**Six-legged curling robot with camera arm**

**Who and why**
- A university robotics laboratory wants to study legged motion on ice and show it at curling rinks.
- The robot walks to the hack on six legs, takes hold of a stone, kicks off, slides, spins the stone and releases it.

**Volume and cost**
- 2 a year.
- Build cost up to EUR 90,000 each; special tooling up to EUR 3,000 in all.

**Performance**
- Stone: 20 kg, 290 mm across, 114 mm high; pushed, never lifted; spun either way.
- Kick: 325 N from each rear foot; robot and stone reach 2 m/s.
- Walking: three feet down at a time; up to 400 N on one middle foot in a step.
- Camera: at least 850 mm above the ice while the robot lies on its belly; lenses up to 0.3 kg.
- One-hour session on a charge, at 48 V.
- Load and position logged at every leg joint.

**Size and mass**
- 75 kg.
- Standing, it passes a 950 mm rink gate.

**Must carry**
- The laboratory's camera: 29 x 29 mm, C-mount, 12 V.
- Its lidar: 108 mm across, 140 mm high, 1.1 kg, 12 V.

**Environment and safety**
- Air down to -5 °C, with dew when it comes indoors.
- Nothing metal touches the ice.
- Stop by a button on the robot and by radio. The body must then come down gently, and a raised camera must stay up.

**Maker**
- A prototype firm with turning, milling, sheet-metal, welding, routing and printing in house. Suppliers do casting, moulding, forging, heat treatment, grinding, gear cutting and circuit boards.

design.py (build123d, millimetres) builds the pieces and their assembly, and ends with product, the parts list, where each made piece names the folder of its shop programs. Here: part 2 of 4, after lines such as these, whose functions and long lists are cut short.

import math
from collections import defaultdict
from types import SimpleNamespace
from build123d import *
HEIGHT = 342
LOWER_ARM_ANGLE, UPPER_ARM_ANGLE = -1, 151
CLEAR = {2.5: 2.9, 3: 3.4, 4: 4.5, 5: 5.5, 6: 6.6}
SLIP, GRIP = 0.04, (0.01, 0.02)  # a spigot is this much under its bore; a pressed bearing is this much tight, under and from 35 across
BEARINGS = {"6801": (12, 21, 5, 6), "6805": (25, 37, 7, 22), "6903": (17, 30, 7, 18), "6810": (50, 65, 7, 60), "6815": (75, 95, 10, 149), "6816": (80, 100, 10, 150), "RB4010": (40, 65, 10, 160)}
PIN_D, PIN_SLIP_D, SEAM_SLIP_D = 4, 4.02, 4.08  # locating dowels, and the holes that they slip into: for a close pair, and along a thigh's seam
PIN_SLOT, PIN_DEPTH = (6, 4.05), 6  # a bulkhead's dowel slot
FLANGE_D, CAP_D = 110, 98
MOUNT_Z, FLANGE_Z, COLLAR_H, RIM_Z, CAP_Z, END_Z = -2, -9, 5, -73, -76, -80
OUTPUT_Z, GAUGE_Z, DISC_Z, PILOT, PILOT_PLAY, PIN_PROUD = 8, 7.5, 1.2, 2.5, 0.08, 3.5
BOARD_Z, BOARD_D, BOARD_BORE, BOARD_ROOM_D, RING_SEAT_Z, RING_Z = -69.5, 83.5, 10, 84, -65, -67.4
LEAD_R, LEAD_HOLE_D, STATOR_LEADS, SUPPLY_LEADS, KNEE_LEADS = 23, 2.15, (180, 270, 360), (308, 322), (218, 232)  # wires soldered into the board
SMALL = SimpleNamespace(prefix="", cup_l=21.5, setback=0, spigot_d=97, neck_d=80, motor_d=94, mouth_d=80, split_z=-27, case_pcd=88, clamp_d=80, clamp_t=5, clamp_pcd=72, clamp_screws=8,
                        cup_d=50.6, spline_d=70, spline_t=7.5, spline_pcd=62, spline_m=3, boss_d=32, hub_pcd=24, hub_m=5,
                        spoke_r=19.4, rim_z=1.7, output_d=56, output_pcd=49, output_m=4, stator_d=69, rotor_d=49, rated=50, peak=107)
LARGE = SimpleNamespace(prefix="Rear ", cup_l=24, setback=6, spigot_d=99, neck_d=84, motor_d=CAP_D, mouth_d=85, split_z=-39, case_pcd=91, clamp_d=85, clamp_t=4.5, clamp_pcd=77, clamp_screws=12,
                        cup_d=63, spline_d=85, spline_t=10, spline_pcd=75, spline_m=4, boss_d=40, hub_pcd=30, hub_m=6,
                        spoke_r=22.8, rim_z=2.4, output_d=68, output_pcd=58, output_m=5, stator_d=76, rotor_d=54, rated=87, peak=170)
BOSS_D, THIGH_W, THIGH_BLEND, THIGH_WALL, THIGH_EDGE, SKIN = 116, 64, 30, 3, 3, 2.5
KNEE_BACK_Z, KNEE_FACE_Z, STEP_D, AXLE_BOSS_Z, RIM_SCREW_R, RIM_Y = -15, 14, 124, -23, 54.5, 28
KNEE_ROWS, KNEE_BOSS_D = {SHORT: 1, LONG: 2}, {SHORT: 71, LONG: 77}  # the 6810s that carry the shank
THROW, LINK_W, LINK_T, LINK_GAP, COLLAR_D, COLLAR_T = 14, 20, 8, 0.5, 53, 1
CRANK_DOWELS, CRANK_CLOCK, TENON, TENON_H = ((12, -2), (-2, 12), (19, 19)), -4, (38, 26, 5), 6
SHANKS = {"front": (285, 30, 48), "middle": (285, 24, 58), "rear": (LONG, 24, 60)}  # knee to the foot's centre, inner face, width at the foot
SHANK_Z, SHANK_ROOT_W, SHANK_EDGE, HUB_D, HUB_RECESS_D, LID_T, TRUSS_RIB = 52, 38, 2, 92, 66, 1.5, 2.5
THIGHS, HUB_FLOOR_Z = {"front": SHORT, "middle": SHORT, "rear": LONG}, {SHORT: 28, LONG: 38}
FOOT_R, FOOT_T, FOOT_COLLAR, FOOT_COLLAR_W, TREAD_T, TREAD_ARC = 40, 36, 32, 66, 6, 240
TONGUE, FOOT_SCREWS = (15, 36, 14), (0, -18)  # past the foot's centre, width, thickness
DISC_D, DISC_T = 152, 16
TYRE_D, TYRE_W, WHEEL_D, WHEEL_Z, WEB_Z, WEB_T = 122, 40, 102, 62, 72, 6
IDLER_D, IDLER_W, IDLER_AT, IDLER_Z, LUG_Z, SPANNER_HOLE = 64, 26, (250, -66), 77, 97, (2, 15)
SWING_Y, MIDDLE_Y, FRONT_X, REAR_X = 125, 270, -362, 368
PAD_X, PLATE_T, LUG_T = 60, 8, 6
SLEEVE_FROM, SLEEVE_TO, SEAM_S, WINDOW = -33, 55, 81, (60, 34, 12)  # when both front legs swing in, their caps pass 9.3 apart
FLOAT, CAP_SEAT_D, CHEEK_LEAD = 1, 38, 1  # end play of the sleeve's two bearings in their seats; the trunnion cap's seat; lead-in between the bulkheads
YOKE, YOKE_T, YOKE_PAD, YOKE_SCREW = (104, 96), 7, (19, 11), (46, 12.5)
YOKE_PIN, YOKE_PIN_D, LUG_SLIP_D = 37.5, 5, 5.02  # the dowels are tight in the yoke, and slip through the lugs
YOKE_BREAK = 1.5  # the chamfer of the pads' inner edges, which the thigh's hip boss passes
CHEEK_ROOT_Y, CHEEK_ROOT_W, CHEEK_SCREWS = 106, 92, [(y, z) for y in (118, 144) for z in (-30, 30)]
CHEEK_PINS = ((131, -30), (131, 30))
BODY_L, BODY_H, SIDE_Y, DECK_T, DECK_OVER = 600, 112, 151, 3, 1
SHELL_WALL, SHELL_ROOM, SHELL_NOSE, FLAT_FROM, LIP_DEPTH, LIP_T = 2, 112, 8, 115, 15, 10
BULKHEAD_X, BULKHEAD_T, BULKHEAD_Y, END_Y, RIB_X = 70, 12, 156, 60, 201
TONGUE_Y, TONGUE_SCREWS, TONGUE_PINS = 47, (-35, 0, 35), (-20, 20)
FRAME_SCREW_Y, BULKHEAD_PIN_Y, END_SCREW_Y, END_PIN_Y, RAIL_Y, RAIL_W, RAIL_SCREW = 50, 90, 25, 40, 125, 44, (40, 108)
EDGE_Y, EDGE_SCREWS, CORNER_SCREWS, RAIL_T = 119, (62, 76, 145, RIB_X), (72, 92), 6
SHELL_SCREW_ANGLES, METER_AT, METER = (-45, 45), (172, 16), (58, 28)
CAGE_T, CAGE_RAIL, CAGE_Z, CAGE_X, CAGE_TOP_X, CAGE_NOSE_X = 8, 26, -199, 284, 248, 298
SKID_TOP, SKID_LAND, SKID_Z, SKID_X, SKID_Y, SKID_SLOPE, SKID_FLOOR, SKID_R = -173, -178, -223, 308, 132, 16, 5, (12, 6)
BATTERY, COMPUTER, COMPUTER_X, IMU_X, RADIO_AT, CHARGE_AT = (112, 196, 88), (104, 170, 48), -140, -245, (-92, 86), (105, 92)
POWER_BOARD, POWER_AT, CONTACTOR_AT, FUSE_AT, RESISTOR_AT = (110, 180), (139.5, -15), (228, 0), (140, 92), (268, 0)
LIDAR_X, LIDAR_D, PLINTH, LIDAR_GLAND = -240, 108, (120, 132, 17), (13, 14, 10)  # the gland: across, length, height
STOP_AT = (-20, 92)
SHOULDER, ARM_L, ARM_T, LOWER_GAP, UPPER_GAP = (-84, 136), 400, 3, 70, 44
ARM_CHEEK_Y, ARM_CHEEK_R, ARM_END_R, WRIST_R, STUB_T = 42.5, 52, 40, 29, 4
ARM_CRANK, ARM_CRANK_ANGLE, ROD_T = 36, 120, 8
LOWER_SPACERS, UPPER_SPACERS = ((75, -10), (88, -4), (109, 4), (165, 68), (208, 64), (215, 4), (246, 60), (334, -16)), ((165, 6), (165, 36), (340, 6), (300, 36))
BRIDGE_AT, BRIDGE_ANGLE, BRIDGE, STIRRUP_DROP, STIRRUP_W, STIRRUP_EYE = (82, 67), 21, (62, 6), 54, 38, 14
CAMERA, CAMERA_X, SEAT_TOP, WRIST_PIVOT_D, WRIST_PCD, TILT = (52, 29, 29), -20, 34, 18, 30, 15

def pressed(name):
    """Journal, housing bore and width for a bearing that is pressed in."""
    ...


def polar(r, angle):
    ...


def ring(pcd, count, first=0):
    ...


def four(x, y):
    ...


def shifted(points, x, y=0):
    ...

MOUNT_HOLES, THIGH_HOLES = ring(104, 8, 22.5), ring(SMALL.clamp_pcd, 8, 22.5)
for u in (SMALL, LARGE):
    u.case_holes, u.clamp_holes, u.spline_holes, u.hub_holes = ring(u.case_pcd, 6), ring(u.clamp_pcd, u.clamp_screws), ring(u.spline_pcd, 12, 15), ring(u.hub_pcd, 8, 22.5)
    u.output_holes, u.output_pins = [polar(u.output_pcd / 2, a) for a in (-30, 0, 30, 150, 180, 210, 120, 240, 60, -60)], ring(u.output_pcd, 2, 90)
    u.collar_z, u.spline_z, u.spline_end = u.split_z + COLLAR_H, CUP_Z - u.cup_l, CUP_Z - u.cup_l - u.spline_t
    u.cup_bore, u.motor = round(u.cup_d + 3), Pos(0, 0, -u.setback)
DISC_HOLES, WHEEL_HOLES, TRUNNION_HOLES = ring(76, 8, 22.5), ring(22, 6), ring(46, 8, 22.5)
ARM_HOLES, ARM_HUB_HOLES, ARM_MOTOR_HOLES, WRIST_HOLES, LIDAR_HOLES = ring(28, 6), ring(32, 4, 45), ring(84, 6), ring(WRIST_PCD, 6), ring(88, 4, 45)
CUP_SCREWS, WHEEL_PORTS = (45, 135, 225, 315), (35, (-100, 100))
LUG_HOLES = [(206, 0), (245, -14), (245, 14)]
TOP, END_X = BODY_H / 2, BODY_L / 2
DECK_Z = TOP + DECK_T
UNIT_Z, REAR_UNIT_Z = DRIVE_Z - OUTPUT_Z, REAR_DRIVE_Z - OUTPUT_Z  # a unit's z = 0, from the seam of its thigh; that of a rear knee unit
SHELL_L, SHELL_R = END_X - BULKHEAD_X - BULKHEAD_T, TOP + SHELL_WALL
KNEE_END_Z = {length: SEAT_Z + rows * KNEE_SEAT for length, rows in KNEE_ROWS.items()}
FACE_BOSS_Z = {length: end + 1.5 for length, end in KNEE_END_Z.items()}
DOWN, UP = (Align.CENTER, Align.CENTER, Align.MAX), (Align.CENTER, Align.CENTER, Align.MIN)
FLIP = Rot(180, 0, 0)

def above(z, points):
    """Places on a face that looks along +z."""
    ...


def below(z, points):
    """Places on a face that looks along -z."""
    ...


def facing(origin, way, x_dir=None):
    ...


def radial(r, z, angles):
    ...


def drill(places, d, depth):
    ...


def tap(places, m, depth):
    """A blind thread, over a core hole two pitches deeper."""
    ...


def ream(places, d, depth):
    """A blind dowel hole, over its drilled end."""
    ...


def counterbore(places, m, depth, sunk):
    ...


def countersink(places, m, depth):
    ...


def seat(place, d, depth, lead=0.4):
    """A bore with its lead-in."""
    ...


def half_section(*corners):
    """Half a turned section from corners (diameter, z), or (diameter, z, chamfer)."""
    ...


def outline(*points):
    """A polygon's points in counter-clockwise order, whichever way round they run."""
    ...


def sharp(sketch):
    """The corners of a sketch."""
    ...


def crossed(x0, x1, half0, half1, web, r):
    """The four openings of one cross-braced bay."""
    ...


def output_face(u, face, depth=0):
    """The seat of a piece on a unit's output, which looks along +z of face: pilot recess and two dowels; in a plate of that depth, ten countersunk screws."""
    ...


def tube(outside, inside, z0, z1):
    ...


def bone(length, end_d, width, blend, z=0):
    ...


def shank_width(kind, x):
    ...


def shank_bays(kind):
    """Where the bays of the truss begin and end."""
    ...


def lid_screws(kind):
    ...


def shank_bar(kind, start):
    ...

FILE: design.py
def shank(kind):
    length, inner, _ = SHANKS[kind]
    nose, floor, boss_d, boss_z = (size[THIGHS[kind]] for size in (KNEE_END_Z, HUB_FLOOR_Z, KNEE_BOSS_D, FACE_BOSS_Z))
    skirt, middle = KNEE_FACE_Z + 1, (inner + SHANK_Z) / 2
    with BuildPart() as part:
        with BuildSketch(Plane.XY.offset(inner + LID_T)) as plan:
            Circle(HUB_D / 2)
            Polygon(*shank_bar(kind, 0), align=None)
            fillet(plan.vertices().filter_by(lambda v: 0 < v.X < HUB_D / 2), 20)
            with Locations((length - FOOT_COLLAR, 0)):
                Rectangle(FOOT_COLLAR + TONGUE[0], TONGUE[1], align=(Align.MIN, Align.CENTER))
            fillet(plan.vertices().filter_by(lambda v: v.X > length - FOOT_COLLAR - 1 and abs(v.Y) < TONGUE[1] / 2 + 1), 5.5)
        extrude(amount=SHANK_Z - inner - LID_T)
        with Locations(*[(length - FOOT_COLLAR, 0, middle + side * (TONGUE[2] / 2 + 10)) for side in (-1, 1)]):
            Box(80, 80, 20, align=(Align.MIN, Align.CENTER, Align.CENTER), mode=Mode.SUBTRACT)
        with Locations((0, 0, skirt)):
            Cylinder(HUB_D / 2, SHANK_Z - skirt, align=UP)
        chamfer(part.edges().group_by(Axis.Z)[-1].filter_by(Axis.Y, reverse=True), SHANK_EDGE)
        revolve(half_section((0, nose), (COLLAR_D, nose), (COLLAR_D, boss_z + 1), (boss_d + 3, boss_z + 1), (boss_d + 3, skirt), (0, skirt)), Axis.Z, mode=Mode.SUBTRACT)
        with BuildSketch(Plane.XY.offset(nose)):
            RectangleRounded(*TENON[:2], TENON[2] - 0.5)
        extrude(amount=TENON_H + 0.5, mode=Mode.SUBTRACT)
        with BuildSketch(Plane.XY.offset(inner)):
            for a, b in shank_bays(kind):
                add(crossed(a, b, shank_width(kind, a) / 2 - 1.5, shank_width(kind, b) / 2 - 1.5, TRUSS_RIB, 3.2))
        extrude(amount=SHANK_Z - SKIN - inner, mode=Mode.SUBTRACT)
        seat(Pos(0, 0, SHANK_Z), HUB_RECESS_D, SHANK_Z - floor)
        drill([Pos(0, 0, floor)], CLEAR[6], floor - nose)
        tap(below(inner + LID_T, lid_screws(kind)), 2.5, 5.5)
        drill(above(SHANK_Z, [(length + x, 0) for x in FOOT_SCREWS]), 4, SHANK_Z)
        if kind == "middle":
            tap(above(SHANK_Z, DISC_HOLES), 3, 7)
        if kind == "front":
            tap(above(SHANK_Z, DISC_HOLES[::2]), 3, 7)
            tap(above(SHANK_Z, LUG_HOLES), 4, 8)
            drill(radial(HUB_D / 2, *WHEEL_PORTS), 7, 14)  # the wheel's cable, on a left or a right leg
    return part.part


def shank_lid(kind):
    with BuildPart() as part:
        with BuildSketch():
            Polygon(*shank_bar(kind, HUB_D / 2 + 1), align=None)
            with Locations(*lid_screws(kind)):
                Circle(CLEAR[2.5] / 2, mode=Mode.SUBTRACT)
        extrude(amount=LID_T)
    return part.part


def make_front_shank():
    return shank("front")


def make_middle_shank():
    return shank("middle")


def make_rear_shank():
    return shank("rear")


def make_front_shank_lid():
    return shank_lid("front")


def make_middle_shank_lid():
    return shank_lid("middle")


def make_rear_shank_lid():
    return shank_lid("rear")


def make_hub_cap():
    rim, key = HUB_RECESS_D + 0.08, 6.5  # the key's way to the knee screw
    with BuildPart() as part:
        revolve(half_section((key, 0), (rim, 0), (rim, -6, 0.6), (HUB_RECESS_D - 4, -6), (HUB_RECESS_D - 4, -2), (key, -2)), Axis.Z)
    return part.part


def make_foot_core():
    with BuildPart() as part:
        with BuildSketch():
            Circle(FOOT_R - TREAD_T)
            end = polar(FOOT_R - 1, TREAD_ARC / 2)
            Polygon((0, 0), end, (-FOOT_COLLAR, FOOT_COLLAR_W / 2), (-FOOT_COLLAR, -FOOT_COLLAR_W / 2), (end[0], -end[1]), align=None)
            with Locations((-FOOT_COLLAR, 0)):
                Rectangle(10, FOOT_COLLAR_W, align=(Align.MAX, Align.CENTER), mode=Mode.SUBTRACT)
        extrude(amount=FOOT_T / 2, both=True)
        with BuildSketch():
            with Locations((-FOOT_COLLAR, 0)):
                Rectangle(FOOT_COLLAR + TONGUE[0] + 0.5, TONGUE[1] + 0.3, align=(Align.MIN, Align.CENTER))
                Rectangle(6, TONGUE[1] + 12, align=(Align.MIN, Align.CENTER))
        extrude(amount=TONGUE[2] / 2 + 0.1, both=True, mode=Mode.SUBTRACT)
        counterbore(above(FOOT_T / 2, [(x, 0) for x in FOOT_SCREWS]), 4, FOOT_T / 2, 5)
        counterbore(below(-FOOT_T / 2, [(0, 0)]), 4, FOOT_T / 2, 5)
    return part.part


def make_foot_tread():
    with BuildPart() as part:
        with BuildSketch(Plane.XZ.rotated((0, 0, -TREAD_ARC / 2))) as band:
            with Locations((FOOT_R - TREAD_T / 2, 0)):
                Rectangle(TREAD_T, FOOT_T)
            fillet(band.vertices().group_by(Axis.X)[-1], 5)
        revolve(axis=Axis.Z, revolution_arc=TREAD_ARC)
        with PolarLocations(FOOT_R + 0.3, 16, -105, 210, endpoint=True):
            Cylinder(1.5, FOOT_T, mode=Mode.SUBTRACT)
    return part.part


def make_knee_disc():
    with BuildPart() as part:
        Cylinder(DISC_D / 2, DISC_T, align=UP)
        fillet(part.edges().group_by(Axis.Z)[-1], 8)
        fillet(part.edges().group_by(Axis.Z)[0], 4)
        counterbore(above(DISC_T, DISC_HOLES), 3, DISC_T, 6)
    return part.part


# Spin wheels and idlers, in the shank's coordinates

def make_wheel_motor():
    with BuildPart() as part:
        revolve(half_section((0, 39), (65, 39, 1), (65, SHANK_Z), (86, SHANK_Z), (86, SHANK_Z + 3), (65, SHANK_Z + 3), (65, WEB_Z - 6, 1), (20.1, WEB_Z - 6), (20.1, 56), (0, 56)), Axis.Z)
        drill(above(SHANK_Z + 3, DISC_HOLES[::2]), CLEAR[3], 3)
    return part.part


def make_wheel_motor_output():
    with BuildPart() as part:
        revolve(half_section((0, 56.1), (20, 56.1), (20, WEB_Z - 5.8), (30, WEB_Z - 5.8), (30, WEB_Z), (10, WEB_Z), (10, WEB_Z + 3, 0.4), (0, WEB_Z + 3)), Axis.Z)
        drill(above(WEB_Z, WHEEL_HOLES), 3, 5.5)
    return part.part


def make_wheel_rim():
    top, web = WHEEL_Z + TYRE_W, WEB_Z + WEB_T
    with BuildPart() as part:
        revolve(half_section((10.2, WEB_Z), (WHEEL_D - 6, WEB_Z), (WHEEL_D - 6, WHEEL_Z), (WHEEL_D, WHEEL_Z, 0.6), (WHEEL_D, top - 1), (WHEEL_D + 4, top - 1), (WHEEL_D + 4, top + 0.5),
                             (WHEEL_D - 6, top + 0.5, 1), (WHEEL_D - 6, web), (10.2, web)), Axis.Z)
        with Locations((0, 0, web)):
            with PolarLocations(28, 6, 30):
                Box(42, 4, 4, align=UP)
        drill(above(web, ring(66, 6)), 24, WEB_T)
        drill(above(web, WHEEL_HOLES), CLEAR[3], WEB_T)
    return part.part


def tyre(d, bore, width, blocks):
    with BuildPart() as part:
        Cylinder(d / 2, width)
        fillet(part.edges().filter_by(GeomType.CIRCLE), 4)
        Hole(bore / 2)
        for side in (-1, 1):
            with Locations((0, 0, side * width / 3.6)):
                with PolarLocations(d / 2, blocks, side * 90 / blocks):
                    Box(2.4, 2, width / 2, rotation=(side * 20, 0, 0), mode=Mode.SUBTRACT)
    return part.part


def make_tyre():
    return tyre(TYRE_D, WHEEL_D, TYRE_W - 1, 24)


def make_idler_wheel():
    return tyre(IDLER_D, 8.1, IDLER_W, 16)


def make_left_idler_lug():
    cheek = IDLER_Z - IDLER_W / 2 - 0.5
    with BuildPart() as part:
        with BuildSketch(Plane.XY.offset(SHANK_Z)):
            Polygon(*outline((160, 22), (252, 24), (252, -36), (IDLER_AT[0] + 12, IDLER_AT[1]), (IDLER_AT[0] - 10, IDLER_AT[1] - 7), (196, -23)), align=None)
            with Locations(IDLER_AT):
                Circle(13)
        extrude(amount=LUG_Z - SHANK_Z)
        with BuildSketch(Plane.XZ):
            Polygon((158, SHANK_Z + 12), (222, LUG_Z), (158, LUG_Z), align=None)
        extrude(amount=90, both=True, mode=Mode.SUBTRACT)
        with Locations((*IDLER_AT, IDLER_Z)):
            Cylinder(IDLER_D / 2 + 3, 2 * (IDLER_Z - cheek), mode=Mode.SUBTRACT)
        drill([Pos(*IDLER_AT, cheek - 5)], 60, 10)
        drill([Pos(*IDLER_AT, LUG_Z)], 8.1, LUG_Z)
        counterbore(above(LUG_Z, LUG_HOLES), 4, LUG_Z - SHANK_Z, LUG_Z - SHANK_Z - 10)
    return part.part


def make_right_idler_lug():
    with BuildPart() as part:
        add(make_left_idler_lug())
        mirror(about=Plane.XZ, mode=Mode.REPLACE)
    return part.part


def make_idler_axle():
    length = LUG_Z - (IDLER_Z - IDLER_W / 2 - 5.5)
    with BuildPart() as part:
        revolve(half_section((0, 2.5), (22, 2.5, 0.6), (22, 0), (8, 0), (8, -length, 0.4), (0, -length)), Axis.Z)
        tap([Pos(0, 0, -length) * FLIP], 4, 8)
        drill(above(2.5, ring(SPANNER_HOLE[1], 4)), SPANNER_HOLE[0], 2.5)
    return part.part


def make_cable_clip():
    with BuildPart() as part:
        with BuildSketch(Plane.YZ):
            with Locations((10, 4.2)):
                Circle(4.2)
            with Locations((2.5, 1)):
                Rectangle(15, 2)
            with Locations((10, 4.2)):
                Circle(3, mode=Mode.SUBTRACT)
        extrude(amount=5, both=True)
        drill([Pos(0, 0, 2)], CLEAR[3], 2)
    return part.part


# Hips

SLEEVE_PAD = facing((PAD_X, 0, 0), (-1, 0, 0), (0, 1, 0))  # the swing unit's output face on a sleeve
SLEEVE_SEAT, SLEEVE_SCREWS = 8, SMALL.output_holes[:6]  # the pad's screws bear this far from that face; a swing carries 46 N m at most
FLOAT_SEAT_D = BEARINGS["6816"][1]  # H7, in which the outer ring slides: the thigh unit alone locates the stack lengthwise


def sleeve(trunnion):
    r, ends = FLANGE_D / 2, (1, -1) if trunnion else (1,)
    with BuildPart() as part:
        with BuildSketch(Plane.XY.offset(SLEEVE_FROM)) as plan:
            Circle(r)
            for end in ends:
                with Locations((end * r / 2, 0)):
                    Rectangle(r + 0.6, SMALL.output_d + 7)
            fillet([v for v in sharp(plan.sketch_local) if abs(v.X) < r - 1], 10.5)
        extrude(amount=SLEEVE_TO - SLEEVE_FROM)
        with Locations(SLEEVE_PAD * Pos(0, 0, -PILOT)):
            Cylinder(SMALL.output_d / 2 + 3, 9, align=UP)
        if trunnion:
            bore, _, width = pressed("6903")
            with Locations(facing((-r, 0, 0), (-1, 0, 0))):
                add(revolve(half_section((0, 0), (bore + 3, 0), (bore + 3, 7), (bore, 7), (bore, 7 + width, 0.4), (0, 7 + width)), Axis.Z, mode=Mode.PRIVATE))
        seat(Pos(0, 0, SLEEVE_FROM) * FLIP, SMALL.spigot_d, SLEEVE_TO - SLEEVE_FROM)
        seat(Pos(0, 0, SLEEVE_TO), FLOAT_SEAT_D, BEARINGS["6816"][2] + 2 * FLOAT)
        for place in radial(r + 1, 0, (90, 270) if trunnion else (90, 180, 270)):
            with BuildSketch(Plane(place.position, x_dir=(0, 0, 1), z_dir=place.position)):
                RectangleRounded(WINDOW[1], WINDOW[0], WINDOW[2])
            extrude(amount=-20, mode=Mode.SUBTRACT)
        output_face(SMALL, SLEEVE_PAD)
        drill([SLEEVE_PAD * p for p in above(SLEEVE_SEAT, SLEEVE_SCREWS)], CLEAR[4], SLEEVE_SEAT)
        drill([SLEEVE_PAD * p for p in above(2 * PAD_X, SLEEVE_SCREWS)], 9, 2 * PAD_X - SLEEVE_SEAT)  # the key's way to the screws
        tap(below(SLEEVE_FROM, MOUNT_HOLES), 3, 6)
    return part.part


def make_front_sleeve():
    return sleeve(False)


def make_middle_sleeve():
    return sleeve(True)


def unit_mount(thickness, u=SMALL):
    """Bore and threads for a unit, in a plate that is drawn in the unit's coordinates."""
    seat(Pos(0, 0, MOUNT_Z) * FLIP, u.spigot_d, thickness)
    drill(below(MOUNT_Z, MOUNT_HOLES), 3, thickness)


CORNER_EDGES = [facing((y - SWING_Y, side * TOP, MOUNT_Z + PLATE_T / 2), (0, side, 0)) for y in CORNER_SCREWS for side in (-1, 1)]
CORNER_PINS = below(MOUNT_Z - PLATE_T, [(TONGUE_Y - SWING_Y, y) for y in TONGUE_PINS])
CHEEK_PIN_PLACES = above(MOUNT_Z + PLATE_T, [(y - MIDDLE_Y, z) for y, z in CHEEK_PINS])
CORNER_SHELL_SCREWS = radial(TOP, MOUNT_Z + PLATE_T / 2, SHELL_SCREW_ANGLES)


def make_corner_plate():
    """+x points out of the body."""
    with BuildPart() as part:
        with BuildSketch(Plane.XY.offset(MOUNT_Z)):
            Circle(TOP)
            Rectangle(SWING_Y - END_Y, BODY_H, align=(Align.MAX, Align.CENTER))
        extrude(amount=PLATE_T)
        with Locations((-FLANGE_D / 2 - 2, 0, MOUNT_Z)):
            Box(32, BODY_H, PLATE_T, align=(Align.MAX, Align.CENTER, Align.MAX))
        unit_mount(PLATE_T)
        drill(above(MOUNT_Z, [(TONGUE_Y - SWING_Y, y) for y in TONGUE_SCREWS]), CLEAR[5], PLATE_T)
        drill(CORNER_PINS, PIN_D, PLATE_T)
        tap(CORNER_EDGES, 4, 8.5)
        tap(CORNER_SHELL_SCREWS, 3, 5)
    return part.part


def cheek(r):
    """+x points out of the body."""
    root = CHEEK_ROOT_Y - MIDDLE_Y
    with BuildPart() as part:
        with BuildSketch(Plane.XY.offset(MOUNT_Z)):
            Circle(r)
            touch = polar(r, 90 + math.degrees(math.atan2(r - CHEEK_ROOT_W / 2, -root)))
            Polygon(touch, (root, CHEEK_ROOT_W / 2), (root, -CHEEK_ROOT_W / 2), (touch[0], -touch[1]), align=None)
        extrude(amount=PLATE_T)
        chamfer(part.edges().group_by(Axis.X)[0].sort_by(Axis.Z)[0], CHEEK_LEAD)
        drill(below(MOUNT_Z, [(y - MIDDLE_Y, z) for y, z in CHEEK_SCREWS]), CLEAR[5], PLATE_T)
        drill(CHEEK_PIN_PLACES, PIN_D, PLATE_T)
    return part.part


def make_drive_cheek():
    with BuildPart() as part:
        add(cheek(TOP))
        unit_mount(PLATE_T)
    return part.part


def make_bearing_cheek():
    """The 6903's outer ring slides in its H7 bore: the swing unit alone locates the sleeve, and this cheek finds its own place on the bulkhead."""
    with BuildPart() as part:
        add(cheek(52))
        seat(Pos(0, 0, MOUNT_Z + PLATE_T), BEARINGS["6903"][1], PLATE_T)
        drill(below(MOUNT_Z, [(0, 0)]), CAP_SEAT_D, FLOAT)
        drill(below(MOUNT_Z, TRUNNION_HOLES), 3, PLATE_T)
    return part.part


def make_trunnion_cap():
    spigot, room = CAP_SEAT_D - 2 * SLIP, BEARINGS["6903"][1] + 2
    with BuildPart() as part:
        revolve(half_section((0, 3), (56, 3, 0.6), (56, 0), (spigot, 0), (spigot, -0.8, 0.3), (room, -0.8), (room, 0.5), (0, 0.5)), Axis.Z)
        drill(above(3, TRUNNION_HOLES), CLEAR[3], 3)
    return part.part


YOKE_FACES = (UNIT_Z + MOUNT_Z + LUG_T, -REAR_UNIT_Z - MOUNT_Z - LUG_T)  # where the lugs of thigh unit and knee unit lie
YOKE_EDGES = [facing((side * YOKE_SCREW[0], y, YOKE_SCREW[1]), (0, y, 0)) for side in (-1, 1) for y in YOKE_FACES]
YOKE_PINS = [facing((side * YOKE_PIN, YOKE_FACES[1], YOKE_SCREW[1]), (0, 1, 0)) for side in (-1, 1)]
YOKE_GAP = YOKE_FACES[1] - YOKE_FACES[0]


def make_rear_yoke():
    """z = 0 is the swing unit's output face, and x is upright. Each dowel hole is reamed through its pad in one pass, which puts both lugs on one axis."""
    with BuildPart() as part:
        with BuildSketch():
            RectangleRounded(*YOKE, 4)
        extrude(amount=YOKE_T)
        Cylinder(SMALL.output_d / 2 + 3, PILOT, align=DOWN)
        with Locations(*[(side * (YOKE[0] - YOKE_PAD[0]) / 2, sum(YOKE_FACES) / 2, YOKE_T) for side in (-1, 1)]):
            Box(YOKE_PAD[0], YOKE_GAP, YOKE_PAD[1], align=UP)
        chamfer(part.edges().group_by(Axis.Z)[-1].filter_by(Axis.Y).filter_by(lambda e: abs(e.center().X) < YOKE_PIN), YOKE_BREAK)
        output_face(SMALL, Pos(), YOKE_T)
        drill([Pos(0, 0, YOKE_T)], 16, YOKE_T)
        tap(YOKE_EDGES, 6, 13)
        drill(YOKE_PINS, YOKE_PIN_D, YOKE_GAP)
    return part.part


LUG_FOOT = REAR_X - END_X + MOUNT_Z - YOKE_T  # from the rear hip's axis to the yoke
LUG_SCREWS, LUG_PINS = ([(LUG_FOOT + YOKE_T - YOKE_SCREW[1], side * y) for side in (-1, 1)] for y in (YOKE_SCREW[0], YOKE_PIN))


def make_rear_lug():
    """+x points to the yoke."""
    with BuildPart() as part:
        with BuildSketch(Plane.XY.offset(MOUNT_Z + LUG_T)):
            Circle(TOP)
            Polygon((0, -TOP), (LUG_FOOT, -YOKE[0] / 2), (LUG_FOOT, YOKE[0] / 2), (0, TOP), align=None)
        extrude(amount=-LUG_T - PLATE_T)
        with BuildSketch(Plane.XY.offset(MOUNT_Z)):
            Circle(TOP + 1)
            with Locations((-10, 0)):
                Rectangle(80, 2 * BODY_H)
        extrude(amount=-PLATE_T, mode=Mode.SUBTRACT)
        unit_mount(LUG_T, LARGE)
        drill(above(MOUNT_Z + LUG_T, LUG_SCREWS), CLEAR[6], LUG_T + PLATE_T)
        drill(above(MOUNT_Z + LUG_T, LUG_PINS), LUG_SLIP_D, LUG_T + PLATE_T)
    return part.part


# Body

EDGE_HOLES = [p for x in EDGE_SCREWS for p in four(x, EDGE_Y)]
CORNER_HOLES = [p for y in CORNER_SCREWS for p in four(END_X - PLATE_T / 2, y)]
FRAME_HOLES = four(END_X - PLATE_T / 2, END_SCREW_Y) + four(BULKHEAD_X + BULKHEAD_T / 2, FRAME_SCREW_Y)
FRAME_PINS = four(END_X - PLATE_T / 2, END_PIN_Y) + four(BULKHEAD_X + BULKHEAD_T / 2, BULKHEAD_PIN_Y)
RIB_HOLES, RAIL_HOLES, DECK_RIB_HOLES = four(RIB_X, FRAME_SCREW_Y), four(*RAIL_SCREW), [(RIB_X, 0)]
RAIL_THREADS = [(side * x, y - RAIL_Y) for x, y in ((EDGE_SCREWS[0], EDGE_Y), RAIL_SCREW) for side in (-1, 1)]
BATTERY_HOLES, COMPUTER_HOLES, SMALL_HOLES, CONTACTOR_HOLES = four(44, 80), four(40, 70), [(0, -18), (0, 18)], [(0, -26), (0, 26)]
FUSE_HOLES = [(-18, 0), (18, 0)]
POWER_HOLES = four(POWER_BOARD[0] / 2 - 5, POWER_BOARD[1] / 2 - 5) + [(17, -31), (17, 31)]
FLOOR_SMALL_HOLES = shifted(SMALL_HOLES, IMU_X) + shifted(SMALL_HOLES, *RESISTOR_AT) + shifted(POWER_HOLES, *POWER_AT)
FLOOR_PORTS, DECK_PORTS, PORT_D = four(268, 43), [(-152, -88), (45, -30), (-152, 88)], 22
ARM_FEET, POST_FEET = (-62, -20, 22), (-12, 12)
POST_X = SHOULDER[0] + polar(ARM_CRANK, ARM_CRANK_ANGLE)[0]
REST_AT = Pos(SHOULDER[0], SHOULDER[1]) * Rot(0, 0, LOWER_ARM_ANGLE) * Pos(*LOWER_SPACERS[-1])
REST_X, REST_H = REST_AT.position.X, REST_AT.position.Y - 5 - DECK_Z
ARM_DECK_HOLES = [(SHOULDER[0] + x, side * (ARM_CHEEK_Y + PLATE_T / 2)) for x in ARM_FEET for side in (-1, 1)] + [(POST_X + x, 0) for x in POST_FEET] + [(REST_X, 0)]


def body_plate(holes):
    with BuildPart() as part:
        with BuildSketch():
            RectangleRounded(BODY_L + 2 * DECK_OVER, 2 * SWING_Y, 3)
            for d, points in holes:
                with Locations(*points):
                    Circle(d / 2, mode=Mode.SUBTRACT)
        extrude(amount=DECK_T)
    return part.part


def make_deck():
    return body_plate([(CLEAR[4], EDGE_HOLES + CORNER_HOLES + DECK_RIB_HOLES + ARM_DECK_HOLES + shifted(LIDAR_HOLES, LIDAR_X)), (CLEAR[3], shifted(SMALL_HOLES, *RADIO_AT)),
                       (PORT_D, DECK_PORTS), (16.2, [STOP_AT, CHARGE_AT])])


def make_floor():
    frame = EDGE_HOLES + CORNER_HOLES + FRAME_HOLES + RIB_HOLES + RAIL_HOLES
    return body_plate([(CLEAR[4], frame + BATTERY_HOLES + shifted(COMPUTER_HOLES, COMPUTER_X) + shifted(CONTACTOR_HOLES, *CONTACTOR_AT) + shifted(FUSE_HOLES, *FUSE_AT)), (PIN_D, FRAME_PINS),
                       (CLEAR[3], FLOOR_SMALL_HOLES), (PORT_D, FLOOR_PORTS)])


def edge_places(ys, z, sides=(-1, 1)):
    """Holes in the upper and lower edges of a frame that is drawn lying down."""
    return [facing((y, side * TOP, z), (0, side, 0)) for y in ys for side in sides]


def floor_places(y, z):
    """Two holes in such a frame's lower edge."""
    return edge_places((-y, y), z, (-1,))


def floor_dowels(y, z):
    """A bulkhead stands on two dowels of the floor: one in a reamed hole, the other in a slot that takes up the error of their distance."""
    hole, slot = floor_places(y, z)
    ream([hole], PIN_D, PIN_DEPTH)
    with BuildSketch(Plane(slot.position, x_dir=(1, 0, 0), z_dir=(0, -1, 0))) as opening:
        SlotOverall(*PIN_SLOT)
    extrude(opening.sketch, amount=-PIN_DEPTH, mode=Mode.SUBTRACT)


def make_middle_bulkhead():
    with BuildPart() as part:
        with BuildSketch():
            RectangleRounded(2 * BULKHEAD_Y, BODY_H, 8)
            RectangleRounded(200, 84, 12, mode=Mode.SUBTRACT)
        extrude(amount=BULKHEAD_T)
        drill(below(0, [(side * y, z) for y, z in CHEEK_SCREWS for side in (-1, 1)]), 5, BULKHEAD_T)
        drill(below(0, [(side * y, z) for y, z in CHEEK_PINS for side in (-1, 1)]), PIN_SLIP_D, BULKHEAD_T)
        tap(edge_places((-EDGE_Y, EDGE_Y), BULKHEAD_T / 2) + floor_places(FRAME_SCREW_Y, BULKHEAD_T / 2), 4, 8.5)
        floor_dowels(BULKHEAD_PIN_Y, BULKHEAD_T / 2)
    return part.part


def make_end_bulkhead():
    with BuildPart() as part:
        Box(2 * END_Y, BODY_H, PLATE_T, align=UP)
        drill(below(0, [(side * TONGUE_Y, z) for z in TONGUE_SCREWS for side in (-1, 1)]), 5, PLATE_T)
        drill(below(0, [(side * TONGUE_Y, z) for z in TONGUE_PINS for side in (-1, 1)]), PIN_SLIP_D, PLATE_T)
        tap(floor_places(END_SCREW_Y, PLATE_T / 2), 4, 8.5)
        floor_dowels(END_PIN_Y, PLATE_T / 2)
    return part.part


RIB_SHELL_SCREWS = [Rot(0, 0, turn) * Pos(SWING_Y, 0) * p for turn in (0, 180) for p in radial(TOP, 0, SHELL_SCREW_ANGLES)]

RIB_EDGES = edge_places((-EDGE_Y, EDGE_Y), 0) + edge_places((0,), 0, (1,)) + floor_places(FRAME_SCREW_Y, 0)


def make_rib():
    with BuildPart() as part:
        with BuildSketch():
            SlotCenterToCenter(2 * SWING_Y, BODY_H)
            SlotCenterToCenter(2 * SWING_Y, BODY_H - 28, mode=Mode.SUBTRACT)
        extrude(amount=PLATE_T / 2, both=True)
        tap(RIB_EDGES, 4, 8.5)
        tap(RIB_SHELL_SCREWS, 3, 5.5)
    return part.part


def make_rail():
    with BuildPart() as part:
        with BuildSketch():
            RectangleRounded(2 * BULKHEAD_X - 0.4, RAIL_W, 2)
            with Locations(*RAIL_THREADS):
                Circle(2, mode=Mode.SUBTRACT)
        extrude(amount=RAIL_T)
    return part.part


def shell_screws(r):
    return [facing((x, *polar(r, 90 + a)), (0, *polar(1, 90 + a))) for x in (PLATE_T / 2, END_X - RIB_X) for a in SHELL_SCREW_ANGLES]


LIP_SCREWS = [facing((END_X - EDGE_SCREWS[2], side * TOP, EDGE_Y - SWING_Y), (0, side, 0)) for side in (-1, 1)]


def side_shell(meter):
    """x runs from the body's end to the middle bulkhead, and z outward from the swing axis."""
    flat = SIDE_Y - SWING_Y
    with BuildPart() as part:
        with BuildSketch(Plane.YZ):
            Circle(SHELL_R)
            Rectangle(2 * SHELL_R, SHELL_R, align=(Align.CENTER, Align.MAX), mode=Mode.SUBTRACT)
        extrude(amount=SHELL_L)
        with Locations((FLAT_FROM, 0, 0)):
            Box(SHELL_L - FLAT_FROM, BODY_H, LIP_DEPTH, align=(Align.MIN, Align.CENTER, Align.MAX))
        with Locations((FLAT_FROM, 0, flat)):
            Box(SHELL_L - FLAT_FROM, 2 * SHELL_R, SHELL_R, align=(Align.MIN, Align.CENTER, Align.MIN), mode=Mode.SUBTRACT)
        with BuildSketch() as room:
            with Locations((-1, 0)):
                Rectangle(SHELL_ROOM + 1, TOP, align=Align.MIN)
            fillet(room.vertices().group_by(Axis.X)[-1].sort_by(Axis.Y)[-1], SHELL_NOSE)
        revolve(axis=Axis.X, mode=Mode.SUBTRACT)
        with BuildSketch(Plane.XY.offset(-LIP_DEPTH)):
            with Locations(((FLAT_FROM + SHELL_L) / 2, 0)):
                RectangleRounded(SHELL_L - FLAT_FROM - 8, BODY_H - 2 * LIP_T, 10.5)
        extrude(amount=LIP_DEPTH + flat - SKIN, mode=Mode.SUBTRACT)
        drill(LIP_SCREWS, 4, LIP_T)
        drill(shell_screws(SHELL_R + 1), CLEAR[3], 5)
        if meter:
            with BuildSketch(Plane.XY.offset(flat)):
                with Locations((METER_AT[0], meter * METER_AT[1])):
                    RectangleRounded(*METER, 3.2)
            extrude(amount=-SKIN, mode=Mode.SUBTRACT)
    return part.part


def make_front_side():
    return side_shell(1)


def make_rear_side():
    return side_shell(0)


def make_battery_meter():
    with BuildPart() as part:
        with BuildSketch():
            RectangleRounded(METER[0] + 4, METER[1] + 4, 1.5)
        extrude(amount=1.5)
        with BuildSketch():
            RectangleRounded(METER[0] - 0.2, METER[1] - 0.2, 3.2)
        extrude(amount=-16)
        with Locations((0, 0, -SKIN)):
            Box(METER[0] + 1, 10, 2, align=DOWN)  # catches
        with Locations((0, 4, 1.5)):
            Box(44, 14, 0.4, align=DOWN, mode=Mode.SUBTRACT)
        with Locations((2, -9, 1.5), (14, -9, 1.5)):
            Cylinder(3, 1, align=UP)
    return part.part


# Cage and skid

CAGE_TOP = -DECK_Z
CAGE_POSTS = ((28, 48), (157, 187))
CAGE_FEET = (38, 172, CAGE_X - 10)
CAGE_LEAN = math.degrees(math.atan2(CAGE_NOSE_X - CAGE_TOP_X, CAGE_TOP - SKID_TOP))
CAGE_END = Pos(CAGE_TOP_X, CAGE_TOP) * Rot(0, 0, CAGE_LEAN - 90) * Pos(68, -8)  # the end lattice's centre, in a side's coordinates
CAGE_END_H, CAGE_END_SCREWS = 100, (-36, 36)
SKID_SCREWS = ((-CAGE_FEET[2], -184), (0, CAGE_Z - CAGE_T / 2), (CAGE_FEET[2], -184))
SKID_PLACES = [facing((x, side * SKID_Y, z), (0, side, 0)) for x, z in SKID_SCREWS for side in (-1, 1)]
HEAD_ROOM = (10, 7.5, 4.5)  # in the skid, for the cage's screws
SKID_HOLES = ((CLEAR[4], SKID_PLACES[2:4]), (6, SKID_PLACES[:2] + SKID_PLACES[4:]))
CAGE_HOLES = [p for x in CAGE_FEET for p in four(x, EDGE_Y)]
CAGE_SIDE_TOPS = [facing((side * x, CAGE_TOP, 0), (0, 1, 0)) for x in EDGE_SCREWS for side in (-1, 1)]
CAGE_SIDE_FEET = [facing((side * x, CAGE_Z, 0), (0, -1, 0)) for x in CAGE_FEET for side in (-1, 1)]
CAGE_SIDE_ENDS = above(CAGE_T / 2, [(side * p.X, p.Y) for p in [(CAGE_END * Pos(u, 0)).position for u in CAGE_END_SCREWS] for side in (-1, 1)])
CAGE_END_EDGES = [facing((side * (EDGE_Y - CAGE_T / 2), u, 0), (side, 0, 0)) for u in CAGE_END_SCREWS for side in (-1, 1)]
CAGE_FLOOR_EDGES = [facing((0, side * (EDGE_Y + CAGE_T / 2), -CAGE_T / 2), (0, side, 0)) for side in (-1, 1)]


def make_cage_side():
    rail, lean, post = CAGE_TOP - CAGE_RAIL, math.tan(math.radians(CAGE_LEAN)), 24
    half = [(CAGE_TOP_X, CAGE_TOP), (CAGE_NOSE_X, SKID_TOP), (CAGE_X, SKID_TOP), (CAGE_X, CAGE_Z), (CAGE_X - 20, CAGE_Z), (CAGE_X - 20, SKID_TOP + 12), (CAGE_TOP_X + CAGE_RAIL * lean - post, rail)]
    for inner, outer in CAGE_POSTS[::-1]:
        half += [(outer, rail), (outer, CAGE_Z), (inner, CAGE_Z), (inner, rail)]
    half[-1] = (half[-1][0], -127)
    with BuildPart() as part:
        with BuildSketch() as plan:
            Polygon(*outline(*half, *[(-x, z) for x, z in half[::-1]]), align=None)
            fillet(plan.vertices().filter_by(lambda v: v.Y in (rail, -127)), 9)
            with Locations((0, -96)):
                RectangleRounded(2 * CAGE_POSTS[0][0], 24, 8, mode=Mode.SUBTRACT)
        extrude(amount=CAGE_T / 2, both=True)
        drill(CAGE_SIDE_TOPS, CLEAR[4], CAGE_RAIL)
        tap(CAGE_SIDE_FEET, 4, 9.5)
        drill(CAGE_SIDE_ENDS, CLEAR[4], CAGE_T)
        drill(above(CAGE_T / 2, SKID_SCREWS[::2]), 4, CAGE_T)
    return part.part


def make_cage_end():
    half = EDGE_Y - CAGE_T / 2
    with BuildPart() as part:
        with BuildSketch():
            Rectangle(2 * half, CAGE_END_H)
            for a, b in ((-half + 9, 0), (0, half - 9)):
                add(crossed(a, b, CAGE_END_H / 2 - 5, CAGE_END_H / 2 - 5, 11, 4), mode=Mode.SUBTRACT)
        extrude(amount=CAGE_T / 2, both=True)
        tap(CAGE_END_EDGES, 4, 9.5)
    return part.part


def make_cage_floor():
    half = EDGE_Y + CAGE_T / 2
    with BuildPart() as part:
        with BuildSketch():
            RectangleRounded(2 * CAGE_X, 2 * half, 3)
            for a, b in ((-CAGE_X + 8, -94), (-94, 94), (94, CAGE_X - 8)):
                add(crossed(a, b, half - 9, half - 9, 12, 8), mode=Mode.SUBTRACT)
            with Locations(*CAGE_HOLES):
                Circle(CLEAR[4] / 2, mode=Mode.SUBTRACT)
        extrude(amount=-CAGE_T)
        tap(CAGE_FLOOR_EDGES, 4, 9.5)
    return part.part


def make_skid():
    """On the ice it shrinks 0.9 toward its middle at each end, so its end holes and its pocket have that room."""
    half, reach = EDGE_Y + CAGE_T / 2, CAGE_X + 1.5
    with BuildPart() as part:
        with BuildSketch(Plane.XZ) as side:
            half_side = [(SKID_X - SKID_SLOPE, SKID_Z), (SKID_X, SKID_LAND), (SKID_X, SKID_TOP)]
            Polygon(*half_side, *[(-x, z) for x, z in half_side[::-1]], align=None)
            fillet(side.vertices().group_by(Axis.Y)[0], SKID_R[0])
        extrude(amount=SKID_Y, both=True)
        with BuildSketch(Plane.YZ) as front:
            with Locations((0, (SKID_TOP + SKID_Z) / 2)):
                Rectangle(2 * SKID_Y, SKID_TOP - SKID_Z)
            fillet(front.vertices().group_by(Axis.Y)[0], SKID_R[1])
        extrude(amount=SKID_X, both=True, mode=Mode.INTERSECT)
        with BuildSketch(Plane.XY.offset(SKID_TOP)):
            Rectangle(2 * reach, 2 * half)
            with Locations(*four(reach, half - 5.5)):
                Circle(5.5)  # corner reliefs
        extrude(amount=CAGE_Z - CAGE_T - SKID_TOP, mode=Mode.SUBTRACT)
        with BuildSketch(Plane.XY.offset(SKID_Z + SKID_FLOOR)):
            RectangleRounded(2 * CAGE_X - 16, 2 * half - 22, 12)
        extrude(amount=SKID_TOP - SKID_Z, mode=Mode.SUBTRACT)
        with BuildSketch(Plane.XY.offset(CAGE_Z - CAGE_T)):
            with Locations(*CAGE_HOLES):
                SlotOverall(*HEAD_ROOM[:2])
        extrude(amount=-HEAD_ROOM[2], mode=Mode.SUBTRACT)
        for d, places in SKID_HOLES:
            drill(places, d, SKID_Y - half)
    return part.part


# Bought electrics, standing on z = 0.

def case(size, r, holes, m):
    with BuildPart() as part:
        with BuildSketch():
            RectangleRounded(*size[:2], r)
        extrude(amount=size[2])
        drill(below(0, holes), m, 9)
    return part.part


def make_battery():
    return case(BATTERY, 6, BATTERY_HOLES, 4)


def make_computer():
    with BuildPart() as part:
        add(case(COMPUTER, 5, COMPUTER_HOLES, 4))
        with Locations((0, 0, COMPUTER[2])):
            with GridLocations(8, 0, 11, 1):
                Box(4, COMPUTER[1], 8, align=DOWN, mode=Mode.SUBTRACT)
    return part.part


def make_inertial_sensor():
    return case((42, 56, 24), 3, SMALL_HOLES, 3)


def make_radio():
    return case((54, 50, 26), 3, SMALL_HOLES, 3)


def make_contactor():
    with BuildPart() as part:
        add(case((40, 66, 12), 6, CONTACTOR_HOLES, 4))
        Cylinder(19, 50, align=UP)
        with Locations((0, -9, 50), (0, 9, 50)):
            Cylinder(3, 10, align=UP)
    return part.part


def make_main_fuse():
    with BuildPart() as part:
        add(case((60, 24, 16), 4, FUSE_HOLES, 4))
        with Locations((-15, 0, 16), (15, 0, 16)):
            Cylinder(2.5, 10, align=UP)
        with Locations((0, 0, 16)):
            Box(16, 12, 8, align=UP)
    return part.part


def make_brake_resistor():
    with BuildPart() as part:
        add(case((28, 50, 16), 1, SMALL_HOLES, 3))
        with Locations((0, -21, 16), (0, 21, 16)):
            Cylinder(1.5, 6, align=UP)
    return part.part


def make_power_board():
    with BuildPart() as part:
        with BuildSketch():
            Rectangle(*POWER_BOARD)
            with Locations(*POWER_HOLES):
                Circle(1.6, mode=Mode.SUBTRACT)
        extrude(amount=1.6)
    return part.part


def make_standoff():
    with BuildPart() as part:
        with BuildSketch():
            RegularPolygon(2.75, 6, major_radius=False)
            Circle(1.5, mode=Mode.SUBTRACT)
        extrude(amount=12)
    return part.part


def make_stop_button():
    with BuildPart() as part:
        revolve(half_section((0, 22), (30, 22, 3), (30, 12), (14, 12), (14, 6), (22, 6), (22, 0), (16, 0), (16, -DECK_T), (17.2, -DECK_T), (16, -DECK_T - 3), (16, -24), (0, -24)), Axis.Z)
    return part.part


def make_charging_socket():
    with BuildPart() as part:
        revolve(half_section((0, -6), (11, -6), (11, 2), (20, 2, 0.5), (20, 0), (16, 0), (16, -DECK_T), (17.2, -DECK_T), (16, -DECK_T - 3), (16, -17), (0, -17)), Axis.Z)
    return part.part


def make_port_grommet():
    with BuildPart() as part:
        revolve(half_section((PORT_D - 3, 1.5), (PORT_D + 4, 1.5, 0.5), (PORT_D + 4, 0), (PORT_D, 0), (PORT_D, -DECK_T), (PORT_D + 1.2, -DECK_T), (PORT_D, -DECK_T - 1.5), (PORT_D - 3, -DECK_T - 1.5)), Axis.Z)
    return part.part


# On the deck

def make_power_plug():
    with BuildPart() as part:
        with BuildSketch(Plane.YZ) as end:
            with Locations((0, 11)):
                Rectangle(11, 22)
            chamfer(end.vertices().group_by(Axis.Y)[-1], 3)
        extrude(amount=24, both=True)
        with Locations(*[(x, y, 10) for x in (-15, -10, 10, 15) for y in (-5.5, 5.5)]):
            Box(2, 1.2, 14, mode=Mode.SUBTRACT)
    return part.part


def make_lidar_plug():
    with BuildPart() as part:
        revolve(half_section((0, -28), (12, -28), (15, -22), (15, -18), (17, -18), (17, -8), (15, -8), (15, 4), (17, 4), (17, 16), (15, 16), (15, 22), (12, 28), (0, 28)), Axis.Z)
    return part.part


def make_plinth():
    with BuildPart() as part:
        with BuildSketch():
            RectangleRounded(*PLINTH[:2], 3)
            Circle(34, mode=Mode.SUBTRACT)
        extrude(amount=PLINTH[2])
        drill(above(PLINTH[2], LIDAR_HOLES), CLEAR[4], PLINTH[2])
    return part.part


def lidar_ribs(z0, z1, count):
    with Locations((0, 0, z0)):
        for first in (-120, 60):
            with PolarLocations(LIDAR_D / 2, count, first, 100, endpoint=True):
                Box(4, 2.5, z1 - z0, align=UP, mode=Mode.SUBTRACT)


def make_lidar_base():
    with BuildPart() as part:
        revolve(half_section((0, 0), (LIDAR_D, 0, 1), (LIDAR_D, 20, 0.6), (0, 20)), Axis.Z)
        lidar_ribs(0, 17, 14)
        across, length, z = LIDAR_GLAND
        with BuildSketch(root := Plane.XZ.offset(LIDAR_D / 2 - 4)):
            with Locations((0, z)):
                RegularPolygon(across / 2 + 0.5, 6, major_radius=False)
        extrude(amount=8)
        with BuildSketch(root):
            with Locations((0, z)):
                Circle(across / 2)
        extrude(amount=length + 4)
        fillet(part.edges().group_by(Axis.Y)[0], 2.5)
        drill(below(0, LIDAR_HOLES), 4, 7)
    return part.part


def make_lidar_window():
    with BuildPart() as part:
        with Locations((0, 0, 20)):
            Cylinder(LIDAR_D / 2 - 1.5, 53, align=UP)
    return part.part


def make_lidar_head():
    with BuildPart() as part:
        revolve(half_section((0, 73), (LIDAR_D, 73, 0.6), (LIDAR_D, 104), (98, 113), (94, 113), (80, 140), (0, 140)), Axis.Z)
        lidar_ribs(73, 113, 14)
        with Locations((8, -48, 115)):
            Box(64, 40, 22, align=UP, mode=Mode.SUBTRACT)
    return part.part


# The arm: its lower link is one side of a parallelogram

ARM_CHEEK_FEET = [facing((x, DECK_Z - SHOULDER[1], PLATE_T / 2), (0, -1, 0)) for x in ARM_FEET]


def arm_cheek():
    base = DECK_Z - SHOULDER[1]
    with BuildPart() as part:
        with BuildSketch() as plan:
            Circle(ARM_CHEEK_R)
            Polygon((-80, base), (40, base), (34, -20), (0, 0), polar(ARM_CHEEK_R, 160), align=None)
            fillet(plan.vertices().filter_by(lambda v: v.X > 30 and base < v.Y < -20), 9)
        extrude(amount=PLATE_T)
        tap(ARM_CHEEK_FEET, 4, 8.5)
    return part.part


def make_arm_motor_cheek():
    with BuildPart() as part:
        add(arm_cheek())
        seat(Pos(0, 0, PLATE_T), 44, PLATE_T)
        countersink(below(0, ARM_MOTOR_HOLES), 4, PLATE_T)
    return part.part


def make_arm_bearing_cheek():
    with BuildPart() as part:
        add(arm_cheek())
        seat(Pos(0, 0, PLATE_T), *pressed("6801")[1:])
        drill([Pos(0, 0, PLATE_T)], 17, PLATE_T)
    return part.part


def make_arm_motor():
    with BuildPart() as part:
        revolve(half_section((36.1, -2), (44, -2), (44, 0), (98, 0), (98, 8), (94, 8), (94, 27, 4), (56, 27), (56, 25), (30, 25), (30, 28, 1), (0, 28), (0, 12), (36.1, 12)), Axis.Z)
        drill(below(0, ARM_MOTOR_HOLES), 4, 7)
        with Locations((0, 0, 25)):
            with PolarLocations(22, 10):
                Box(7, 6, 3, align=DOWN, mode=Mode.SUBTRACT)
    return part.part


def make_arm_motor_output():
    face = LOWER_GAP / 2 + ARM_T - ARM_CHEEK_Y - PLATE_T
    with BuildPart() as part:
        revolve(half_section((0, face), (36, face, 0.4), (36, 11.9), (0, 11.9)), Axis.Z)
        drill(below(face, ARM_HOLES), 3, 8)
    return part.part


BRIDGE_PLACE = Pos(*BRIDGE_AT) * Rot(0, 0, BRIDGE_ANGLE)
BRIDGE_SCREWS = (-22, 22)
BRIDGE_EDGES = [turn * Pos(x, 0, LOWER_GAP / 2) for x in BRIDGE_SCREWS for turn in (Pos(), FLIP)]
POST_BASE = DECK_Z - SHOULDER[1] - polar(ARM_CRANK, ARM_CRANK_ANGLE)[1]
POST_SCREWS = [facing((x, POST_BASE, 0), (0, -1, 0)) for x in POST_FEET]
BRIDGE_HOLES = [tuple((BRIDGE_PLACE * Pos(x, 0)).position)[:2] for x in BRIDGE_SCREWS]
ROD_PIN = polar(ARM_CRANK, UPPER_ARM_ANGLE - ARM_CRANK_ANGLE)


def make_lower_arm_plate():
    with BuildPart() as part:
        with BuildSketch() as plan:
            Polygon(polar(ARM_END_R, 292), (145, 6), *shifted([polar(ARM_END_R, 260), polar(ARM_END_R, 80)], ARM_L), (132, 90), polar(ARM_END_R, 111), align=None)
            fillet(plan.vertices().filter_by(lambda v: 100 < v.X < 200), 70)
            with Locations((0, 0), (ARM_L, 0)):
                Circle(ARM_END_R)
            for m, points in ((3, ARM_HOLES + shifted(ARM_HOLES, ARM_L) + BRIDGE_HOLES), (4, LOWER_SPACERS)):
                with Locations(*points):
                    Circle(CLEAR[m] / 2, mode=Mode.SUBTRACT)
        extrude(amount=ARM_T)
    return part.part


def make_upper_arm_plate():
    with BuildPart() as part:
        with BuildSketch() as plan:
            Polygon(polar(ARM_END_R, 300), (90, -5), (ARM_L - 20, -7), (ARM_L + 8, 27), (ARM_L - 40, 45), (40, 45), polar(ARM_END_R, 97), align=None)
            fillet(plan.vertices().filter_by(lambda v: 30 < v.X < ARM_L - 30), 50)
            Circle(ARM_END_R)
            with Locations((ARM_L, 0)):
                Circle(WRIST_R)
            fillet(sharp(plan.sketch_local), 4)
            Circle(12.6, mode=Mode.SUBTRACT)
            with Locations((ARM_L, 0)):
                Circle(WRIST_PIVOT_D / 2, mode=Mode.SUBTRACT)
                for angle in range(0, 360, 60):
                    SlotArc(Edge.make_circle(WRIST_PCD / 2, start_angle=angle - TILT, end_angle=angle + TILT), CLEAR[3], mode=Mode.SUBTRACT)
            for m, points in ((3, ARM_HUB_HOLES), (4, (*UPPER_SPACERS, ROD_PIN))):
                with Locations(*points):
                    Circle(CLEAR[m] / 2, mode=Mode.SUBTRACT)
        extrude(amount=ARM_T)
    return part.part


def spacer(d, length):
    with BuildPart() as part:
        revolve(half_section((0, -length / 2), (d, -length / 2, 0.3), (d, length / 2, 0.3), (0, length / 2)), Axis.Z)
        tap([Pos(0, 0, length / 2), Pos(0, 0, -length / 2) * FLIP], 4, 8.5)
    return part.part


def make_lower_spacer():
    return spacer(10, LOWER_GAP)


def make_upper_spacer():
    return spacer(8, UPPER_GAP)


def make_arm_bridge():
    with BuildPart() as part:
        Box(*BRIDGE, LOWER_GAP)
        tap(BRIDGE_EDGES, 3, 6.5)
    return part.part


def make_arm_stub():
    bore, _, width = pressed("6801")
    with BuildPart() as part:
        revolve(half_section((0, 0), (36, 0), (36, STUB_T, 0.4), (14.5, STUB_T), (14.5, STUB_T + 0.5), (bore, STUB_T + 0.5), (bore, STUB_T + 0.5 + width, 0.4), (0, STUB_T + 0.5 + width)), Axis.Z)
        drill(above(STUB_T, ARM_HOLES), 3, STUB_T)
    return part.part


ELBOW_HUB_END = LOWER_GAP / 2 - STUB_T - 0.5


def make_elbow_hub():
    _, outside, width = pressed("6801")
    half = [(17, ELBOW_HUB_END - width), (outside, ELBOW_HUB_END - width), (outside, ELBOW_HUB_END, 0.3), (25, ELBOW_HUB_END, 0.3), (25, UPPER_GAP / 2), (40, UPPER_GAP / 2, 0.4)]
    with BuildPart() as part:
        revolve(half_section(*half, *[(c[0], -c[1], *c[2:]) for c in half[::-1]]), Axis.Z)
        tap(above(UPPER_GAP / 2, ARM_HUB_HOLES) + below(-UPPER_GAP / 2, ARM_HUB_HOLES), 3, 6)
    return part.part


def make_stirrup():
    """It hangs from the elbow along -y."""
    inside = LOWER_GAP / 2 + ARM_T
    with BuildPart() as part:
        with BuildSketch(Plane.YZ) as strip:
            for half, low, r, mode in ((inside + ARM_T, STIRRUP_DROP, 2 * ARM_T, Mode.ADD), (inside, STIRRUP_DROP - ARM_T, ARM_T, Mode.SUBTRACT)):
                with Locations((-low, 0)):
                    RectangleRounded(2 * STIRRUP_DROP, 2 * half, r, align=(Align.MIN, Align.CENTER), mode=mode)
        extrude(amount=STIRRUP_W / 2, both=True)
        with BuildSketch():
            Circle(STIRRUP_W / 2)
            Rectangle(STIRRUP_W, STIRRUP_DROP, align=(Align.CENTER, Align.MAX))
        extrude(amount=LOWER_GAP, both=True, mode=Mode.INTERSECT)
        drill(above(LOWER_GAP, ARM_HOLES), CLEAR[3], 2 * LOWER_GAP)
        drill([Pos(0, 0, LOWER_GAP)], STIRRUP_EYE, 2 * LOWER_GAP)
    return part.part


def make_arm_rod():
    with BuildPart() as part:
        extrude(bone(ARM_L, 16, 9, 12), amount=ROD_T / 2, both=True)
        drill(above(ROD_T / 2, [(0, 0), (ARM_L, 0)]), 10, ROD_T)
    return part.part


def make_rod_bush():
    return tube(10 + SLIP, 8.05, -ROD_T / 2, ROD_T / 2)


def make_rod_post():
    """Its origin is the rod's pin."""
    with BuildPart() as part:
        with BuildSketch():
            Circle(9)
            Polygon((-20, POST_BASE), (20, POST_BASE), polar(9, 6), polar(9, 174), align=None)
        extrude(amount=10, both=True)
        with Locations((0, -14)):
            Box(40, 30, ROD_T + 0.4, align=(Align.CENTER, Align.MIN, Align.CENTER), mode=Mode.SUBTRACT)
        drill([Pos(0, 0, 10)], 8, 20)
        tap(POST_SCREWS, 4, 8.5)
    return part.part


def make_arm_rest():
    with BuildPart() as part:
        revolve(half_section((0, 0), (34, 0), (34, 6, 1), (24, 6), (24, REST_H, 2), (0, REST_H)), Axis.Z)
        tap([FLIP], 4, 15)
    return part.part


SEAT_HOLES = [tuple((Rot(0, 0, UPPER_ARM_ANGLE) * Pos(x, -y)).position)[:2] for x, y in WRIST_HOLES]
CAMERA_HOLES = (CAMERA_X - 14, CAMERA_X + 6)
CAMERA_SOCKET = facing((CAMERA_X + CAMERA[0] / 2, SEAT_TOP + 19, 0), (1, 0, 0))


def make_camera_seat():
    """Its origin is the wrist, and y is upright. It tilts on two pivots, and the wrist rings clamp the arm's plates to it."""
    with BuildPart() as part:
        with BuildSketch():
            with Locations((-21, 7)):
                RectangleRounded(84, 2 * (SEAT_TOP - 7), 5)
        extrude(amount=UPPER_GAP / 2, both=True)
        pivot, end = WRIST_PIVOT_D - 0.1, UPPER_GAP / 2 + ARM_T + 1
        revolve(half_section((0, -end), (pivot, -end, 0.4), (pivot, end, 0.4), (0, end)), Axis.Z)
        with BuildSketch(Plane.XZ.offset(-SEAT_TOP + 4)):
            with Locations((-21, 0)):
                RectangleRounded(77, UPPER_GAP - 10, 6.5)
        extrude(amount=2 * SEAT_TOP, mode=Mode.SUBTRACT)
        drill(above(UPPER_GAP / 2, SEAT_HOLES), 3, UPPER_GAP)
        drill([facing((x, SEAT_TOP, 0), (0, 1, 0)) for x in CAMERA_HOLES], CLEAR[3], 4)
    return part.part


def make_wrist_ring():
    with BuildPart() as part:
        with BuildSketch():
            Circle(20)
            Circle(WRIST_PIVOT_D / 2 + 0.2, mode=Mode.SUBTRACT)
            with Locations(*WRIST_HOLES):
                Circle(CLEAR[3] / 2, mode=Mode.SUBTRACT)
        extrude(amount=2)
    return part.part


def make_camera():
    with BuildPart() as part:
        with Locations((CAMERA_X, SEAT_TOP + CAMERA[1] / 2)):
            Box(*CAMERA)
        chamfer(part.edges().filter_by(Axis.X), 1.5)
        drill([facing((x, SEAT_TOP, 0), (0, -1, 0)) for x in CAMERA_HOLES], 3, 6)
        drill([facing((CAMERA_X - CAMERA[0] / 2, SEAT_TOP + CAMERA[1] / 2, 0), (-1, 0, 0))], 25.4, 5)  # C-mount
        drill([CAMERA_SOCKET], 8, 6)  # M8 socket
    return part.part


def make_camera_plug():
    with BuildPart() as part:
        revolve(half_section((0, -5), (8, -5, 0.4), (8, 0), (11, 0), (11, 9, 0.5), (9.5, 9), (9.5, 18), (6, 26), (0, 26)), Axis.Z)
    return part.part


def make_lens():
    with BuildPart() as part:
        revolve(half_section((0, -4), (25.4, -4), (25.4, 0), (27, 0), (27, 8), (28.5, 8), (28.5, 20), (27, 20), (27, 30), (30, 30), (30, 44), (28, 44), (28, 50), (32, 52), (32, 62), (28, 62), (26, 58), (0, 58)), Axis.Z)
    return part.part


# Putting it together

places, bodies = defaultdict(list), defaultdict(list)
joins, joints, loops, couples, drives, units, cables = [], [], [], [], [], [], []
BODY, ON_BOARD = Pos(0, 0, HEIGHT), Pos(0, 0, BOARD_Z) * FLIP
ON_GUIDE = ON_BOARD * Rot(0, 0, sum(KNEE_LEADS) / 2)
X, Y, Z = Vector(1, 0, 0), Vector(0, 1, 0), Vector(0, 0, 1)


def point(at, *p):
    return [round(v, 3) for v in (at * Pos(*p)).position]


def heading(at, way=Z):
    return [round(v, 6) for v in (at * Pos(way)).position - at.position]


def pitched(origin, angle, z_dir):
    """A link's frame: x at that angle from +x toward +z."""
    x, z = polar(1, angle)
    return facing(origin, z_dir, (x, 0, z))


class Bench:
    """The steps of one sub-assembly. Ways are in the coordinates of what is put."""

    def __init__(self, name):
        self.name, self.steps = name, []

    def step(self, names, at, way, travel):
        self.steps.append({"put": names, "from": heading(at, way), "travel": travel} if self.steps else {"put": names})

    def add(self, piece, at, body):
        places[piece].append(at)
        bodies[body].append(name := f"{piece}-{len(places[piece])}")
        return name

    def put(self, piece, at, body, way=Z, travel=40, join=None):
        self.step([name := self.add(piece, at, body)], at, way, travel)
        if join:
            joins.append([name, *join])
        return name

    def screws(self, piece, at, seats, body, travel=None):
        """Those that point one way go in together."""
        lots = defaultdict(list)
        for place in seats:
            lots[tuple(heading(at * place))].append(at * place)
        for lot in lots.values():
            self.step([self.add(piece, p, body) for p in lot], lot[0], Z, travel or int(piece.split("x")[-1]) + 10)

    def dowels(self, piece, at, seats, proud, body, into):
        """Pressed into that copy until they stand so far proud of their seats."""
        length = int(piece.split("x")[-1])
        self.step(names := [self.add(piece, at * place * Pos(0, 0, proud - length), body) for place in seats], at * seats[0], Z, length + 10)
        joins.extend([name, into, "press"] for name in names)

    def bearing(self, size, at, inside, outside, way=Z, travel=40):
        rings = self.add(f"Bearing {size} inner ring", at, inside), self.add(f"Bearing {size} outer ring", at, outside)
        self.step(list(rings), at, way, travel)
        return rings

    def take(self, bench, at, way=Z, travel=60):
        self.steps.append({"group": bench.name, "steps": bench.steps})
        self.steps.append({"put": [f"@{bench.name}"], "from": heading(at, way), "travel": travel} if len(self.steps) > 1 else {"put": [f"@{bench.name}"]})


def press(a, b):
    joins.append([a, b, "press"])
